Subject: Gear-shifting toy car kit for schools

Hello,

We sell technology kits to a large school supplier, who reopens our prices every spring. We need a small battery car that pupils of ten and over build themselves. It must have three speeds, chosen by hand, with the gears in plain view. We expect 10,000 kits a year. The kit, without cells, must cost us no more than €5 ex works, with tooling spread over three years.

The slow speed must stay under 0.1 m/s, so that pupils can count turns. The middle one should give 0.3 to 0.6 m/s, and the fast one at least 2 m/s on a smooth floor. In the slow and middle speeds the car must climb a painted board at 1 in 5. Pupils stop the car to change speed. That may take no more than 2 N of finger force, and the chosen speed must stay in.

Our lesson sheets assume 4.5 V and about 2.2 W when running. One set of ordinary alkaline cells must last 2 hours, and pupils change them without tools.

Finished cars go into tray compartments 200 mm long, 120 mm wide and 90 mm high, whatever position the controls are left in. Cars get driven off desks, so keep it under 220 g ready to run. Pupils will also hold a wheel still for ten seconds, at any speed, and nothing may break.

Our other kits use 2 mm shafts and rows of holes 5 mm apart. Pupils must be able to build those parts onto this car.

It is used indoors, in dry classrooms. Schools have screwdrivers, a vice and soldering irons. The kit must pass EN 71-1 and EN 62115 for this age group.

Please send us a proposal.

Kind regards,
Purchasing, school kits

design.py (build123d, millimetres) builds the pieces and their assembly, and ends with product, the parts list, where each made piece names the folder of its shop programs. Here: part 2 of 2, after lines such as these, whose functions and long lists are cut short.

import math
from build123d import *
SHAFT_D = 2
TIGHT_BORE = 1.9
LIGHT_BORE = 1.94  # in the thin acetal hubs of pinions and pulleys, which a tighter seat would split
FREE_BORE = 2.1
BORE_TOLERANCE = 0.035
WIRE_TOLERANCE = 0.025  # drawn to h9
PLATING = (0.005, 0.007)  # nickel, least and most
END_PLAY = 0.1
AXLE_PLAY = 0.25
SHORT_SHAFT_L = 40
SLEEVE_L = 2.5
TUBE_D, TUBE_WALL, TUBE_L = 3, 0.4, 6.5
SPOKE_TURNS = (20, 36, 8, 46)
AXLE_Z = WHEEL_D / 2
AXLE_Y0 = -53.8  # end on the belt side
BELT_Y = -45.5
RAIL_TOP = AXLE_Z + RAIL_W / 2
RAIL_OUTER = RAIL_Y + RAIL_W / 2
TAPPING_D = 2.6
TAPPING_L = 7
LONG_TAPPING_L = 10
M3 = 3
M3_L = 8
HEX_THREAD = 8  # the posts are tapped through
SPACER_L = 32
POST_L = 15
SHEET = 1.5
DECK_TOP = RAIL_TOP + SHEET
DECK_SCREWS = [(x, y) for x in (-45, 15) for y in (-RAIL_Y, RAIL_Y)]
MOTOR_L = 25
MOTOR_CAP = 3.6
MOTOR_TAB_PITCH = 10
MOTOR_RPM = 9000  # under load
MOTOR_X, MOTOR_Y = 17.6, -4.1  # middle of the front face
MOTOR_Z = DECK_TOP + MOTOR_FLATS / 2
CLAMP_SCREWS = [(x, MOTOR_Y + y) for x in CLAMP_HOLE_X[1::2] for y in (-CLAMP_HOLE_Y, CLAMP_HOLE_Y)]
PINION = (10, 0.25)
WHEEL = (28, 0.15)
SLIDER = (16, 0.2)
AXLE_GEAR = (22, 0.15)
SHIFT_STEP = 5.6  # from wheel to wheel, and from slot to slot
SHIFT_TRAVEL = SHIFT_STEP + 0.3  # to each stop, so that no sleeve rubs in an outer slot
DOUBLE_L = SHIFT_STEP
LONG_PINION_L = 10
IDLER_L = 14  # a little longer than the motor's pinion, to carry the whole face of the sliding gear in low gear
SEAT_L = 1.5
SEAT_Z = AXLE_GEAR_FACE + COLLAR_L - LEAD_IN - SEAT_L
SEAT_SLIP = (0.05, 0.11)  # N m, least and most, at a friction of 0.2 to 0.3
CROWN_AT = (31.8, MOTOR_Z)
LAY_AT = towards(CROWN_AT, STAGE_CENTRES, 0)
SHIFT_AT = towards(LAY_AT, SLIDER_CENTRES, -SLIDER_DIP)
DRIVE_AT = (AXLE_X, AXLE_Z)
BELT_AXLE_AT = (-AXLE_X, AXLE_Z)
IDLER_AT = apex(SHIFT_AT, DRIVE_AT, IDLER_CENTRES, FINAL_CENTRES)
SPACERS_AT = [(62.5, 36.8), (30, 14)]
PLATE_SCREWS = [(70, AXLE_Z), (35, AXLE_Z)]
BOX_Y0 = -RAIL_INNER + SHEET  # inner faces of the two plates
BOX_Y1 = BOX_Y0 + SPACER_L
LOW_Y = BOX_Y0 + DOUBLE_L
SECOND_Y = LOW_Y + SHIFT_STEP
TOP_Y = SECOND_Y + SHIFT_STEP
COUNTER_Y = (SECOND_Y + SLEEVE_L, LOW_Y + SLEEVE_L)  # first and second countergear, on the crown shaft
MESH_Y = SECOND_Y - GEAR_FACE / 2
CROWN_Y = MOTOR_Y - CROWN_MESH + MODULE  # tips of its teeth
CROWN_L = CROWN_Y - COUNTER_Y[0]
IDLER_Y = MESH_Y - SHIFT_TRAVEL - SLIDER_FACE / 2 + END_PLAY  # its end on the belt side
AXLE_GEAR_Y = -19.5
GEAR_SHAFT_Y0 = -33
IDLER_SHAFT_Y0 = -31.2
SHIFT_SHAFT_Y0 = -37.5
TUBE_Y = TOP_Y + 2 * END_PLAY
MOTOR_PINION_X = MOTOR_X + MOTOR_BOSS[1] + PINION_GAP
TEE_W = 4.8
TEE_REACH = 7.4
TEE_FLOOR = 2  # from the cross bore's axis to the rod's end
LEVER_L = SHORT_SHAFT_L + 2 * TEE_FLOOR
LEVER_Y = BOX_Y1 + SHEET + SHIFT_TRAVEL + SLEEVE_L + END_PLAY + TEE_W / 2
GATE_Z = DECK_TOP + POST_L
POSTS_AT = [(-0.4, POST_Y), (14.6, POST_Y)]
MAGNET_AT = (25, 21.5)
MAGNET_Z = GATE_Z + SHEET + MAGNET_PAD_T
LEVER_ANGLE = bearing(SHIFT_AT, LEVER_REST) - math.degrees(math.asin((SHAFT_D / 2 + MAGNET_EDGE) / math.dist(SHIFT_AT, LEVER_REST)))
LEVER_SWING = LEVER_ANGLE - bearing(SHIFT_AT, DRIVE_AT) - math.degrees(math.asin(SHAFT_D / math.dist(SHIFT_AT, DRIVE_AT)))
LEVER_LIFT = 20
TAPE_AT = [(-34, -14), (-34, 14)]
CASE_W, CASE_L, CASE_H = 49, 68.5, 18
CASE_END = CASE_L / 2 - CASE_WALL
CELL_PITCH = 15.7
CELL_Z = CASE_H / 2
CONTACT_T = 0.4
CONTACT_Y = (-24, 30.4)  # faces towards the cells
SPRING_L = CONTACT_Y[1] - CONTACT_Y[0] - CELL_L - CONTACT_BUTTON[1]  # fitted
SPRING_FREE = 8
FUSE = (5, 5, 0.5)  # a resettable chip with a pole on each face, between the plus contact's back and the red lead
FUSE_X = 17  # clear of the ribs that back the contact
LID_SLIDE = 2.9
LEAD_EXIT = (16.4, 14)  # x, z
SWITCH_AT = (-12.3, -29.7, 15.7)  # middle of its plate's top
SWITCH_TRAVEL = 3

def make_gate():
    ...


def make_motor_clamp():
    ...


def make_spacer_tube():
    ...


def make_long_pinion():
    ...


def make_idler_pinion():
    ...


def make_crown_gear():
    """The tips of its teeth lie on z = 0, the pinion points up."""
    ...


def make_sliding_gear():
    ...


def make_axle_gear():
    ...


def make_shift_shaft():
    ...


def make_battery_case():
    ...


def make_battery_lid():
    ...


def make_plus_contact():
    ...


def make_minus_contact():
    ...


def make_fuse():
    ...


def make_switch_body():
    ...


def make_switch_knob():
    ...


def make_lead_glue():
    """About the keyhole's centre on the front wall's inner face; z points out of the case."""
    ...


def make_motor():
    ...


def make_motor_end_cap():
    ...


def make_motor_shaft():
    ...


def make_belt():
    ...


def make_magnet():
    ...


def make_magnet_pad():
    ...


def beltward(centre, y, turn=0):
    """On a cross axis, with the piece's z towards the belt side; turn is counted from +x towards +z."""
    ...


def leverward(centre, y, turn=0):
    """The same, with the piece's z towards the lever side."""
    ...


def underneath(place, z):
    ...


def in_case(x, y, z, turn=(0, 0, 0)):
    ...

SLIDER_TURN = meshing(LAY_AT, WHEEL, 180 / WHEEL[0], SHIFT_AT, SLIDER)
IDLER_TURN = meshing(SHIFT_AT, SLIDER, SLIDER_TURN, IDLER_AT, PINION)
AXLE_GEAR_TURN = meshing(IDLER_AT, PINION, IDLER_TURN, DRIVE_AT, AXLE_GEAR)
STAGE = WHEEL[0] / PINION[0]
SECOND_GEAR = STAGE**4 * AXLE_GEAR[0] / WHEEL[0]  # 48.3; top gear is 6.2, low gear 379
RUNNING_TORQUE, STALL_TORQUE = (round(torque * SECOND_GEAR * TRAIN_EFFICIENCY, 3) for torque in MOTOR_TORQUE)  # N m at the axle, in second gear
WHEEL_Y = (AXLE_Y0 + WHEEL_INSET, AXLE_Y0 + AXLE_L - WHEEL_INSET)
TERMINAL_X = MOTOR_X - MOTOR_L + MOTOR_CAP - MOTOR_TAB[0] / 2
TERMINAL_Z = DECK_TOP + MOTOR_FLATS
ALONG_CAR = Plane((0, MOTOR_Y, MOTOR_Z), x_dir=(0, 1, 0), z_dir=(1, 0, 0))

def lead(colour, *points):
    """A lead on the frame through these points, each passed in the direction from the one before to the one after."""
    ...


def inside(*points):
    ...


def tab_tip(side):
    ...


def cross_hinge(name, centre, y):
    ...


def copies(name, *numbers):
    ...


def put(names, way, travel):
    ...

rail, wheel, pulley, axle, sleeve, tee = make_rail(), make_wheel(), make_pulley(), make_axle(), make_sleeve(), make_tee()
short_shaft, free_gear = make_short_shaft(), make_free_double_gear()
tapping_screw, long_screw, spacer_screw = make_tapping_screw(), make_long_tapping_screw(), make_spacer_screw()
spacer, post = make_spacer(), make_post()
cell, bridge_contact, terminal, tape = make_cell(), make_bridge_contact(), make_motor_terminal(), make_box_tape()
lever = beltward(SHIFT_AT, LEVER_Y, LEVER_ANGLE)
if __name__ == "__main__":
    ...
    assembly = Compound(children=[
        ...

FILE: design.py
        *[leverward(at, BOX_Y0) * spacer for at in SPACERS_AT],  # Spacer
        *[Location((*at, DECK_TOP)) * post for at in POSTS_AT],  # Post
        Location((0, 0, GATE_Z)) * make_gate(),  # Gate-1
        Location((*MAGNET_AT, GATE_Z + SHEET)) * make_magnet_pad(),  # Magnet pad-1
        Location((*MAGNET_AT, MAGNET_Z)) * make_magnet(),  # Magnet-1
        *[Location((*at, DECK_TOP)) * long_screw for at in DECK_SCREWS],  # Long tapping screw
        *[underneath(at, RAIL_TOP) * tapping_screw for at in CLAMP_SCREWS],  # Tapping screw
        *[leverward(at, BOX_Y0) * long_screw for at in PLATE_SCREWS],  # Long tapping screw
        *[beltward(at, BOX_Y0 - SHEET) * spacer_screw for at in SPACERS_AT],  # Spacer screw
        *[leverward(at, BOX_Y1 + SHEET) * spacer_screw for at in SPACERS_AT],  # Spacer screw
        *[underneath(at, RAIL_TOP) * spacer_screw for at in POSTS_AT],  # Spacer screw
        *[Location((*at, GATE_Z + SHEET)) * spacer_screw for at in POSTS_AT],  # Spacer screw
        Location((0, MOTOR_Y, DECK_TOP)) * make_motor_clamp(),  # Motor clamp-1
        ALONG_CAR.offset(MOTOR_X).location * make_motor(),  # Motor-1
        ALONG_CAR.offset(MOTOR_X - MOTOR_L + MOTOR_CAP).location * make_motor_end_cap(),  # Motor end cap-1
        *[Location((TERMINAL_X, MOTOR_Y + side * MOTOR_TAB_PITCH / 2, TERMINAL_Z)) * terminal for side in (-1, 1)],  # Motor terminal
        ALONG_CAR.offset(MOTOR_X).location * make_motor_shaft(),  # Motor shaft-1
        ALONG_CAR.offset(MOTOR_PINION_X).location * make_long_pinion(),  # Long pinion-1
        leverward(CROWN_AT, GEAR_SHAFT_Y0) * short_shaft,  # Short shaft-1
        beltward(CROWN_AT, CROWN_Y) * make_crown_gear(),  # Crown gear-1
        leverward(CROWN_AT, BOX_Y0) * sleeve,  # Sleeve-1
        leverward(LAY_AT, GEAR_SHAFT_Y0) * short_shaft,  # Short shaft-2
        beltward(LAY_AT, BOX_Y0 - SHEET) * sleeve,  # Sleeve-2
        leverward(LAY_AT, TUBE_Y) * make_spacer_tube(),  # Spacer tube-1
        leverward(LAY_AT, TUBE_Y + TUBE_L) * sleeve,  # Sleeve-3
        beltward(CROWN_AT, COUNTER_Y[0]) * free_gear,  # Free double gear-1
        beltward(LAY_AT, SECOND_Y) * free_gear,  # Free double gear-2
        beltward(CROWN_AT, COUNTER_Y[1]) * free_gear,  # Free double gear-3
        beltward(LAY_AT, LOW_Y) * free_gear,  # Free double gear-4
        beltward(LAY_AT, TOP_Y) * free_gear,  # Free double gear-5
        leverward(SHIFT_AT, SHIFT_SHAFT_Y0) * make_shift_shaft(),  # Shift shaft-1
        beltward(SHIFT_AT, MESH_Y, SLIDER_TURN) * make_sliding_gear(),  # Sliding gear-1
        beltward(SHIFT_AT, BOX_Y0 - SHEET - SHIFT_TRAVEL) * sleeve,  # Sleeve-4
        beltward(SHIFT_AT, LEVER_Y - TEE_W / 2 - END_PLAY) * sleeve,  # Sleeve-5
        leverward(SHIFT_AT, LEVER_Y + TEE_W / 2 + END_PLAY) * sleeve,  # Sleeve-6
        lever * tee,  # Tee-1
        lever * Location((TEE_FLOOR, 0, 0), (0, 90, 0)) * short_shaft,  # Short shaft-4
        lever * Location((LEVER_L, 0, 0), (90, 0, 180)) * tee,  # Tee-2
        leverward(IDLER_AT, IDLER_SHAFT_Y0) * short_shaft,  # Short shaft-3
        leverward(IDLER_AT, IDLER_Y, IDLER_TURN) * make_idler_pinion(),  # Idler pinion-1
        beltward(IDLER_AT, BOX_Y0 - SHEET - END_PLAY) * sleeve,  # Sleeve-7
        leverward(IDLER_AT, BOX_Y1 + SHEET + END_PLAY) * sleeve,  # Sleeve-8
        beltward(DRIVE_AT, AXLE_GEAR_Y, AXLE_GEAR_TURN) * make_axle_gear(),  # Axle gear-1
        *[leverward(at, AXLE_Y0) * axle for at in (DRIVE_AT, BELT_AXLE_AT)],  # Axle
        *[beltward(at, -RAIL_OUTER - AXLE_PLAY) * sleeve for at in (DRIVE_AT, BELT_AXLE_AT)],  # Sleeve
        *[leverward(at, RAIL_OUTER + AXLE_PLAY) * sleeve for at in (DRIVE_AT, BELT_AXLE_AT)],  # Sleeve
        *[beltward(at, BELT_Y) * pulley for at in (DRIVE_AT, BELT_AXLE_AT)],  # Pulley
        beltward((0, AXLE_Z), BELT_Y) * make_belt(),  # Belt-1
        beltward(DRIVE_AT, WHEEL_Y[0], SPOKE_TURNS[0]) * wheel,  # Wheel-1
        beltward(BELT_AXLE_AT, WHEEL_Y[0], SPOKE_TURNS[1]) * wheel,  # Wheel-2
        leverward(DRIVE_AT, WHEEL_Y[1], SPOKE_TURNS[2]) * wheel,  # Wheel-3
        leverward(BELT_AXLE_AT, WHEEL_Y[1], SPOKE_TURNS[3]) * wheel,  # Wheel-4
        *[Location((*at, DECK_TOP)) * tape for at in TAPE_AT],  # Box tape
        in_case(0, 0, 0) * make_battery_lid(),  # Battery lid-1
        in_case(0, 0, 0) * make_battery_case(),  # Battery case-1
        in_case(-CELL_PITCH / 2, CONTACT_Y[1], CELL_Z, (90, 0, 0)) * bridge_contact,  # Bridge contact-1
        in_case(CELL_PITCH / 2, CONTACT_Y[0], CELL_Z, (-90, 0, 0)) * bridge_contact,  # Bridge contact-2
        in_case(CELL_PITCH, CONTACT_Y[1], CELL_Z, (90, 0, 0)) * make_plus_contact(),  # Plus contact-1
        in_case(FUSE_X, CONTACT_Y[1] + CONTACT_T, CELL_Z, (90, 0, 0)) * make_fuse(),  # Fuse-1
        in_case(-CELL_PITCH, CONTACT_Y[0], CELL_Z, (-90, 0, 0)) * make_minus_contact(),  # Minus contact-1
        in_case(-CELL_PITCH, CONTACT_Y[0] + SPRING_L, CELL_Z, (-90, 0, 0)) * cell,  # Cell-1
        in_case(0, CONTACT_Y[1] - SPRING_L, CELL_Z, (90, 0, 0)) * cell,  # Cell-2
        in_case(CELL_PITCH, CONTACT_Y[0] + SPRING_L, CELL_Z, (-90, 0, 0)) * cell,  # Cell-3
        in_case(LEAD_EXIT[0], -CASE_END, LEAD_EXIT[1], (90, 0, 0)) * make_lead_glue(),  # Lead glue-1
        in_case(*SWITCH_AT) * make_switch_body(),  # Switch body-1
        in_case(SWITCH_AT[0] + SWITCH_TRAVEL / 2, *SWITCH_AT[1:]) * make_switch_knob(),  # Switch knob-1
    ])

    PLUS_X, PLUS_Y, PLUS_Z, MINUS_X, MINUS_Y, MINUS_Z = [1, 0, 0], [0, 1, 0], [0, 0, 1], [-1, 0, 0], [0, -1, 0], [0, 0, -1]
    ALONG_LEVER = [math.cos(math.radians(LEVER_ANGLE)), 0, math.sin(math.radians(LEVER_ANGLE))]
    MOTOR = "small brushed DC motor 130, 4.5 V, 12000 rpm, 1.6 A and 3.6 mN m at stall"
    BOX = f"clear battery holder with sliding lid, switch and leads, 3 x AA, {CASE_L} x {CASE_W} x {CASE_H}, 4.5 V, conical springs of {SPRING_FREE} free length, resettable fuse before the red lead, holds 0.5 A, trips from 1 A"

    def hexagon(name, length, grams):
        depth = min(HEX_THREAD, length / 2)
        ends = [(0, depth), (length, length - depth)]
        return {"bought": f"nylon hexagon {name} M3 x {length}, female-female, 5.5 across flats", "material": "PA6", "finish": "#eceae2 plastic", "grams": grams,
                "threads": [{"male": False, "d": M3, "pitch": 0.5, "from": [0, 0, a], "to": [0, 0, b]} for a, b in ends]}

    def tapping(length, grams):
        return {"bought": f"pan head tapping screw for plastics {TAPPING_D} x {length}, cross recess", "material": "steel", "finish": "nickel", "grams": grams,
                "threads": [{"male": True, "d": TAPPING_D, "pitch": -0.9, "from": [0, 0, 0], "to": [0, 0, -length]}]}

    def box_part(material, finish, grams):
        return {"bought": BOX, "material": material, "finish": finish, "grams": grams}

    def gauged_bore(d, z, x=0):
        return {"at": [x, 0, z], "d": d, "size": [-BORE_TOLERANCE, BORE_TOLERANCE]}

    def shift_to(slot):
        return [{"move": move, "seconds": 0.3} for move in ({"lever.turn": LEVER_LIFT}, {"lever.slide": slot}, {"lever.turn": 0})]

    BLACK, YELLOW, ORANGE, WHITE = "#1c1c1e plastic", "#f2cf12 plastic", "#f5841c plastic", "#f3f0e6 plastic"

    product = {
        "name": "Three-speed gear shifting toy car",
        "yearly": 10000,
        "pieces": {
            "Rail": {"folder": "rail", "material": "ABS", "finish": BLACK},
            "Deck": {"folder": "deck", "material": "ABS", "finish": YELLOW},
            "Belt-side plate": {"folder": "belt_side_plate", "material": "ABS", "finish": YELLOW},
            "Lever-side plate": {"folder": "lever_side_plate", "material": "ABS", "finish": YELLOW},
            "Gate": {"folder": "gate", "material": "ABS", "finish": YELLOW},
            "Motor clamp": {"folder": "motor_clamp", "material": "ABS", "finish": BLACK},
            "Wheel": {"folder": "wheel", "material": "PP", "finish": BLACK},
            "Pulley": {"folder": "pulley", "material": "acetal (POM)", "finish": "#f2600f plastic"},
            "Long pinion": {"folder": "long_pinion", "material": "acetal (POM)", "finish": ORANGE},
            "Idler pinion": {"folder": "idler_pinion", "material": "acetal (POM)", "finish": ORANGE},
            "Crown gear": {"folder": "crown_gear", "material": "acetal (POM)", "finish": WHITE},
            "Free double gear": {"folder": "free_double_gear", "material": "acetal (POM)", "finish": WHITE},
            "Sliding gear": {"folder": "sliding_gear", "material": "acetal (POM)", "finish": WHITE},
            "Axle gear": {"folder": "axle_gear", "material": "acetal (POM)", "finish": WHITE},
            "Sleeve": {"folder": "sleeve", "material": "HDPE", "finish": ORANGE},
            "Tee": {"folder": "tee", "material": "HDPE", "finish": ORANGE},
            "Short shaft": {"folder": "short_shaft", "material": "steel C45", "finish": "nickel"},
            "Shift shaft": {"folder": "shift_shaft", "material": "steel C45", "finish": "nickel"},
            "Axle": {"folder": "axle", "material": "steel C45", "finish": "nickel"},
            "Spacer tube": {"folder": "spacer_tube", "material": "stainless steel 304", "finish": "stainless steel"},
            "Motor": {"bought": MOTOR, "material": "steel", "finish": "zinc steel", "grams": 15},
            "Motor end cap": {"bought": MOTOR, "material": "PA6", "finish": YELLOW, "grams": 1},
            "Motor terminal": {"bought": MOTOR, "material": "copper", "finish": "copper"},
            "Motor shaft": {"bought": MOTOR, "material": "steel", "finish": "steel", "grams": 0.9},
            "Battery case": box_part("PC", "clear", 11.5),
            "Battery lid": box_part("PC", "clear", 6.2),
            "Switch body": box_part("steel", "zinc steel", 0.8),
            "Switch knob": box_part("acetal (POM)", BLACK, 0.08),
            "Bridge contact": box_part("spring steel, nickel plated", "nickel", 1.1),
            "Plus contact": box_part("spring steel, nickel plated", "nickel", 0.5),
            "Minus contact": box_part("spring steel, nickel plated", "nickel", 0.5),
            "Lead glue": box_part("EVA", "#e6e0e0 plastic", 0.1),
            "Fuse": box_part("copper", "nickel", 0.05),  # the foil on both its faces, which takes the solder; the core is a conductive plastic
            "Cell": {"bought": "alkaline cell AA (IEC LR6), 1.5 V 2 Ah", "material": "steel", "finish": "zinc steel", "grams": 23},
            "Belt": {"bought": "round rubber drive belt 1.3 mm, endless, 245 long", "material": "rubber", "finish": "black rubber", "grams": 0.4, "flexible": True},
            "Magnet": {"bought": "neodymium block magnet 30 x 10 x 3, nickel plated", "material": "neodymium", "finish": "nickel", "grams": 6.7},
            "Magnet pad": {"bought": "double-sided foam tape 30 x 10 x 1", "material": "foam", "finish": "black foam", "grams": 0.05},
            "Box tape": {"bought": "clear double-sided acrylic foam tape 34 x 12 x 1.5", "material": "foam", "finish": "clear", "grams": 0.6},
            "Spacer": hexagon("spacer", SPACER_L, 0.86),
            "Post": hexagon("standoff", POST_L, 0.35),
            "Tapping screw": tapping(TAPPING_L, 0.4),
            "Long tapping screw": tapping(LONG_TAPPING_L, 0.5),
            "Spacer screw": {"bought": f"pan head screw JIS B1111 M3 x {M3_L}, cross recess", "material": "steel", "finish": "blackened steel", "grams": 0.65,
                             "threads": [{"male": True, "d": M3, "pitch": 0.5, "from": [0, 0, 0], "to": [0, 0, -M3_L]}]},
        },
        "bodies": {
            "frame": ["Rail-1"],
            "drive axle": ["Axle-1", "Axle gear-1", "Pulley-1", *copies("Wheel", 1, 3), *copies("Sleeve", 9, 11)],
            "belt axle": ["Axle-2", "Pulley-2", *copies("Wheel", 2, 4), *copies("Sleeve", 10, 12)],
            "idler": ["Short shaft-3", "Idler pinion-1", *copies("Sleeve", 7, 8)],
            "shift shaft": ["Shift shaft-1", "Sliding gear-1", *copies("Sleeve", 4, 5, 6)],
            "lever": ["Tee-1", "Short shaft-4", "Tee-2"],
            "low gear": ["Free double gear-4"],
            "second countergear": ["Free double gear-3"],
            "second gear": ["Free double gear-2"],
            "first countergear": ["Free double gear-1"],
            "top gear": ["Free double gear-5"],
            "crown": ["Crown gear-1"],
            "rotor": ["Motor shaft-1", "Long pinion-1"],
            "switch": ["Switch knob-1"],
        },
        "joins": [
            *[["Axle-1", hub, "press"] for hub in ("Axle gear-1", "Pulley-1", "Wheel-1", "Wheel-3", "Sleeve-9", "Sleeve-11")],
            *[["Axle-2", hub, "press"] for hub in ("Pulley-2", "Wheel-2", "Wheel-4", "Sleeve-10", "Sleeve-12")],
            *[["Short shaft-1", hub, "press"] for hub in ("Belt-side plate-1", "Sleeve-1")],
            *[["Short shaft-2", hub, "press"] for hub in ("Belt-side plate-1", "Sleeve-2", "Sleeve-3")],
            *[["Short shaft-3", hub, "press"] for hub in ("Idler pinion-1", "Sleeve-7", "Sleeve-8")],
            *[["Short shaft-4", hub, "press"] for hub in ("Tee-1", "Tee-2")],
            *[["Shift shaft-1", hub, "press"] for hub in ("Sliding gear-1", "Sleeve-4", "Sleeve-5", "Sleeve-6")],
            ["Motor shaft-1", "Long pinion-1", "press"],
            *[["Magnet pad-1", face, "glue"] for face in ("Gate-1", "Magnet-1")],
            *[[strip, face, "glue"] for strip in copies("Box tape", 1, 2) for face in ("Deck-1", "Battery lid-1")],
            ["Lead glue-1", "Battery case-1", "glue"],
            ["Fuse-1", "Plus contact-1", "glue"],  # soldered, over its whole face
            ["Battery lid-1", "Battery case-1", "snap"],
        ],
        "joints": [
            cross_hinge("drive axle", DRIVE_AT, 0),
            cross_hinge("belt axle", BELT_AXLE_AT, 0),
            cross_hinge("idler", IDLER_AT, MESH_Y),
            {"name": "lever", "type": "turn-slide", "on": "frame", "moves": "lever", "at": [SHIFT_AT[0], LEVER_Y, SHIFT_AT[1]], "axis": PLUS_Y,
             "range": {"slide": [-SHIFT_TRAVEL, SHIFT_TRAVEL], "turn": [0, LEVER_SWING]}, "after": {"lever.turn": LEVER_LIFT},
             "holds_by": ["Gate-1", "Short shaft-4"]},  # the gate's slot holds the slide, and the magnet holds the lever down in it
            # Both holes of the shift shaft are greased (friction 0.15); pushed at the knob, it would stick only from 0.4.
            {"name": "shift", "type": "turn-slide", "on": "frame", "moves": "shift shaft", "at": [SHIFT_AT[0], MESH_Y, SHIFT_AT[1]], "axis": PLUS_Y,
             "range": {"slide": [-SHIFT_TRAVEL, SHIFT_TRAVEL]}},
            cross_hinge("top gear", LAY_AT, TOP_Y),
            cross_hinge("crown", CROWN_AT, CROWN_Y),
            cross_hinge("first countergear", CROWN_AT, COUNTER_Y[0]),
            cross_hinge("second gear", LAY_AT, SECOND_Y),
            cross_hinge("second countergear", CROWN_AT, COUNTER_Y[1]),
            cross_hinge("low gear", LAY_AT, LOW_Y),
            {"name": "rotor", "type": "hinge", "on": "frame", "moves": "rotor", "at": [MOTOR_X, MOTOR_Y, MOTOR_Z], "axis": PLUS_X},
            {"name": "switch", "type": "slide", "on": "frame", "moves": "switch", "at": list(*inside(SWITCH_AT)), "axis": MINUS_X, "range": [0, SWITCH_TRAVEL],
             "holds_by": ["Switch body-1", "Switch knob-1"]},
        ],
        "stops": [
            {"joint": "lever.turn", "at": 0, "between": ["Short shaft-4", "Magnet-1"]},
            {"joint": "lever.turn", "at": LEVER_SWING, "between": ["Short shaft-4", "Axle-1"]},
            {"joint": "lever.slide", "at": SHIFT_TRAVEL, "between": ["Sleeve-4", "Belt-side plate-1"]},
            {"joint": "lever.slide", "at": -SHIFT_TRAVEL, "between": ["Sleeve-5", "Lever-side plate-1"]},
        ],
        "loops": [{"between": ["lever", "shift shaft"], "at": [SHIFT_AT[0], LEVER_Y, SHIFT_AT[1]], "axis": PLUS_Y}],
        "couples": [
            {"follows": "belt axle", "drive": "drive axle", "between": ["Pulley-2", "Pulley-1"], "belt": "Belt-1"},
            {"follows": "idler", "drive": "drive axle", "ratio": -AXLE_GEAR[0] / PINION[0], "between": ["Idler pinion-1", "Axle gear-1"]},
            {"follows": "shift.turn", "drive": "idler", "ratio": -PINION[0] / SLIDER[0], "between": ["Sliding gear-1", "Idler pinion-1"]},
            # In the middle slot only: in the outer slots the sliding gear meshes with Free double gear-5 or -4 instead
            {"follows": "second gear", "drive": "shift.turn", "ratio": -SLIDER[0] / WHEEL[0], "between": ["Free double gear-2", "Sliding gear-1"]},
            {"follows": "first countergear", "drive": "second gear", "ratio": -STAGE, "between": ["Free double gear-1", "Free double gear-2"]},
            {"follows": "top gear", "drive": "first countergear", "ratio": -STAGE, "between": ["Free double gear-5", "Free double gear-1"]},
            {"follows": "crown", "drive": "top gear", "ratio": -STAGE, "between": ["Crown gear-1", "Free double gear-5"]},
            {"follows": "rotor", "drive": "crown", "ratio": -STAGE, "between": ["Long pinion-1", "Crown gear-1"]},
            # These two run idle in second gear, and carry the drive only in low gear.
            {"follows": "second countergear", "drive": "second gear", "ratio": -1 / STAGE, "between": ["Free double gear-3", "Free double gear-2"]},
            {"follows": "low gear", "drive": "second countergear", "ratio": -1 / STAGE, "between": ["Free double gear-4", "Free double gear-3"]},
        ],
        # Second gear's figures. Top gear turns 7.84 times as fast and stalls at 0.011 N m; low gear would stall at 0.39 N m, but the axle gear's seat slips first
        "drives": [{"joint": "drive axle", "by": ["Motor-1", "Motor shaft-1"], "rated": RUNNING_TORQUE, "peak": STALL_TORQUE, "speed": round(MOTOR_RPM * 6 / SECOND_GEAR)}],
        "rolls": {"along": PLUS_X, "driven_by": "drive axle",
                  "wheels": [["drive axle", "Wheel-1"], ["belt axle", "Wheel-2"], ["drive axle", "Wheel-3"], ["belt axle", "Wheel-4"]]},
        # One supply rail: 4.5 V from three AA cells in series, 0.5 A running and 1.6 A at stall; 26 AWG leads.
        # Plus contact - fuse - red lead - far motor tab; near motor tab - black lead - switch - link - minus contact.
        # All ends are soldered. The switch is the only stop by hand, and the fuse is meant to trip at a stall, still to be tested; the kit has no driver, sensor, brake or fan.
        "cables": [
            lead("red", *inside((CELL_PITCH + 0.5, 31.4 + FUSE[2], CELL_Z), (18.6, 32.1, 12.6), (19.8, 31.1, 14.5), (20.6, 29, 15.6), (21.5, 19.9, 14.9), (21.2, 12, 14.9),
                                (21.2, -16, 14.9), (21.2, -22.5, 15), (20.2, -25.6, 15), (17.9, -27.3, 14.5), (17.1, -30.3, 14), (17.1, -34, 14.1)),
                 (-17.3, -37.3, 45.3), (-15.3, -41, 49.3), (-9.5, -43.5, 57), (3, -44.5, 62.5), (19, -45, 58), (25, -41, 47.5), (18, -36, 36), (8, -32, 32.5),
                 (-2, -29, 33), (-7.5, -24.5, 36), (-9.6, -17, 40.5), (-9.6, -10.5, 45), (-8.3, -3.5, 47.6), tab_tip(1)),
            lead("black", *inside((SWITCH_AT[0], -29.1, 9.3), (-8.5, -27.2, 9.8), (-3, -26.6, 11.5), (3, -26.4, 13.1), (11.6, -26, 13.4), (14.4, -27.8, 13.7),
                                  (15.5, -29.8, 14), (15.8, -35.2, 14)),
                 (-17.5, -38.5, 44.5), (-15.1, -39.9, 46.1), (-9.9, -38.3, 51.7), (-5.5, -31, 58), (2, -28, 63.5), (13, -25.5, 64.5), (24.5, -22, 58),
                 (29.5, -22.5, 48), (27.3, -25.2, 40.5), (22, -26.5, 32), (12.5, -30.2, 29.3), (3.5, -28.5, 31), (-2.4, -24, 39.5), (-3.9, -17, 47), tab_tip(-1)),
            lead("black", *inside((-20.2, CONTACT_Y[0] - CONTACT_T, CELL_Z), (-19.2, -27.8, 9.2), (SWITCH_AT[0] - SWITCH_TRAVEL, SWITCH_AT[1], 9.3))),
        ],
        "order": [
            {"put": ["Rail-1"]},
            # Each of the two sleeves is pressed home on the plate; the others are set along their shafts with a depth tube, and a shim for the end play.
            {"group": "standing shafts", "steps": [
                {"put": ["Belt-side plate-1"]},
                put(copies("Short shaft", 1, 2), PLUS_Y, 15),
                put("Sleeve-1", PLUS_Y, 40),
                put("Sleeve-2", MINUS_Y, 15)]},
            put("@standing shafts", PLUS_Y, 20),
            put(copies("Long tapping screw", 5, 6), PLUS_Y, 20),
            put(copies("Spacer", 1, 2), PLUS_Y, 20),
            put(copies("Spacer screw", 1, 2), MINUS_Y, 20),
            *[put(part, PLUS_Y, 40) for part in (*copies("Free double gear", 4, 3, 2, 1, 5), "Crown gear-1", "Spacer tube-1", "Sleeve-3")],
            {"group": "drive axle", "steps": [{"put": ["Axle-1"]}, put("Axle gear-1", MINUS_Y, 45)]},
            put("@drive axle", PLUS_Y, 70),
            {"group": "idler", "steps": [{"put": ["Short shaft-3"]}, put("Idler pinion-1", MINUS_Y, 25)]},
            put("@idler", PLUS_Y, 45),
            {"group": "shift shaft", "steps": [{"put": ["Shift shaft-1"]}, put("Sliding gear-1", MINUS_Y, 30)]},
            put("@shift shaft", PLUS_Y, 50),
            put("Lever-side plate-1", PLUS_Y, 50),  # it meets the axle, the shift shaft and the idler's shaft one after another, and last the two that stand firm
            put(copies("Spacer screw", 3, 4), PLUS_Y, 20),
            put(copies("Sleeve", 4, 7), MINUS_Y, 15),
            put(copies("Sleeve", 5, 8), PLUS_Y, 20),
            put("Tee-1", PLUS_Y, 15),
            put("Sleeve-6", PLUS_Y, 10),
            put("Rail-2", PLUS_Y, 25),
            {"group": "motor", "steps": [{"put": ["Motor-1", "Motor end cap-1", *copies("Motor terminal", 1, 2), "Motor shaft-1"]}, put("Long pinion-1", PLUS_X, 15)]},
            {"group": "deck", "steps": [
                {"put": ["Deck-1"]},
                put("@motor", PLUS_Z, 20),
                put("Motor clamp-1", PLUS_Z, 25),
                put(copies("Tapping screw", 1, 2, 3, 4), MINUS_Z, 15),
                put(copies("Post", 1, 2), PLUS_Z, 20),
                put(copies("Spacer screw", 5, 6), MINUS_Z, 15)]},
            put("@deck", MINUS_X, 110),
            put(copies("Long tapping screw", 1, 2, 3, 4), PLUS_Z, 25),
            put("Gate-1", PLUS_Z, 15),
            put(copies("Spacer screw", 7, 8), PLUS_Z, 15),
            put("Magnet pad-1", PLUS_Z, 15),
            put("Magnet-1", PLUS_Z, 15),
            put("Short shaft-4", ALONG_LEVER, 40),
            put("Tee-2", ALONG_LEVER, 15),
            put("Axle-2", MINUS_Y, 110),
            put(copies("Sleeve", 9, 10), MINUS_Y, 20),
            put(copies("Sleeve", 11, 12), PLUS_Y, 20),
            put(copies("Pulley", 1, 2), MINUS_Y, 20),
            {"put": ["Belt-1"], "in_place": "wound"},  # an endless ring, stretched over both pulleys
            put(copies("Wheel", 1, 2), MINUS_Y, 15),
            put(copies("Wheel", 3, 4), PLUS_Y, 15),
            {"group": "battery box", "steps": [
                {"put": ["Battery case-1", "Switch body-1", "Switch knob-1", *copies("Bridge contact", 1, 2), "Plus contact-1", "Minus contact-1", "Fuse-1", "Lead glue-1"]},
                put(copies("Cell", 1, 2, 3), MINUS_Z, 20),
                {"put": ["Battery lid-1"], "path": [[0, -LID_SLIDE, 0], [0, 0, -15]]}]},
            put(copies("Box tape", 1, 2), PLUS_Z, 20),
            put("@battery box", PLUS_Z, 30),
        ],
        "show": [
            *shift_to(SHIFT_STEP),
            *shift_to(-SHIFT_STEP),
            *shift_to(0),
            {"move": {"switch": SWITCH_TRAVEL}, "seconds": 0.3},
            {"move": {"drive axle": 720}, "seconds": 3, "steady": True},
            {"move": {"switch": 0}, "seconds": 0.3},
        ],
        # The shafts are smooth, so that each hub can be set along them; bores and wire are gauged.
        "tolerances": {
            **{name: {"features": [gauged_bore(d, z)]} for name, d, z in (
                ("Wheel", TIGHT_BORE, 0), ("Sleeve", TIGHT_BORE, SLEEVE_L / 2), ("Axle gear", TIGHT_BORE, SEAT_Z + SEAT_L / 2),
                ("Pulley", LIGHT_BORE, 0), ("Sliding gear", TIGHT_BORE, 0), ("Long pinion", LIGHT_BORE, LONG_PINION_L / 2), ("Idler pinion", LIGHT_BORE, IDLER_L / 2),
                ("Crown gear", FREE_BORE, CROWN_L / 2), ("Free double gear", FREE_BORE, DOUBLE_L / 2))},
            "Tee": {"features": [gauged_bore(TIGHT_BORE, 0, x=(TEE_FLOOR + TEE_REACH) / 2), gauged_bore(FREE_BORE, 0)]},
            **{name: {"features": [{"at": [SHAFT_D / 2, 0, SHORT_SHAFT_L / 2], "size": [2 * PLATING[0] - WIRE_TOLERANCE, 2 * PLATING[1]]}]}
               for name in ("Short shaft", "Shift shaft", "Axle")},
        },
        "spec": {"size": [163, None, None], "grams": 190, "volts": 4.5, "watts": 2.2, "run_hours": 2,  # the mass is an estimate, with cells
                 "loads": [{"joint": "drive axle", "newton_metres": SEAT_SLIP[1]}]},
    }
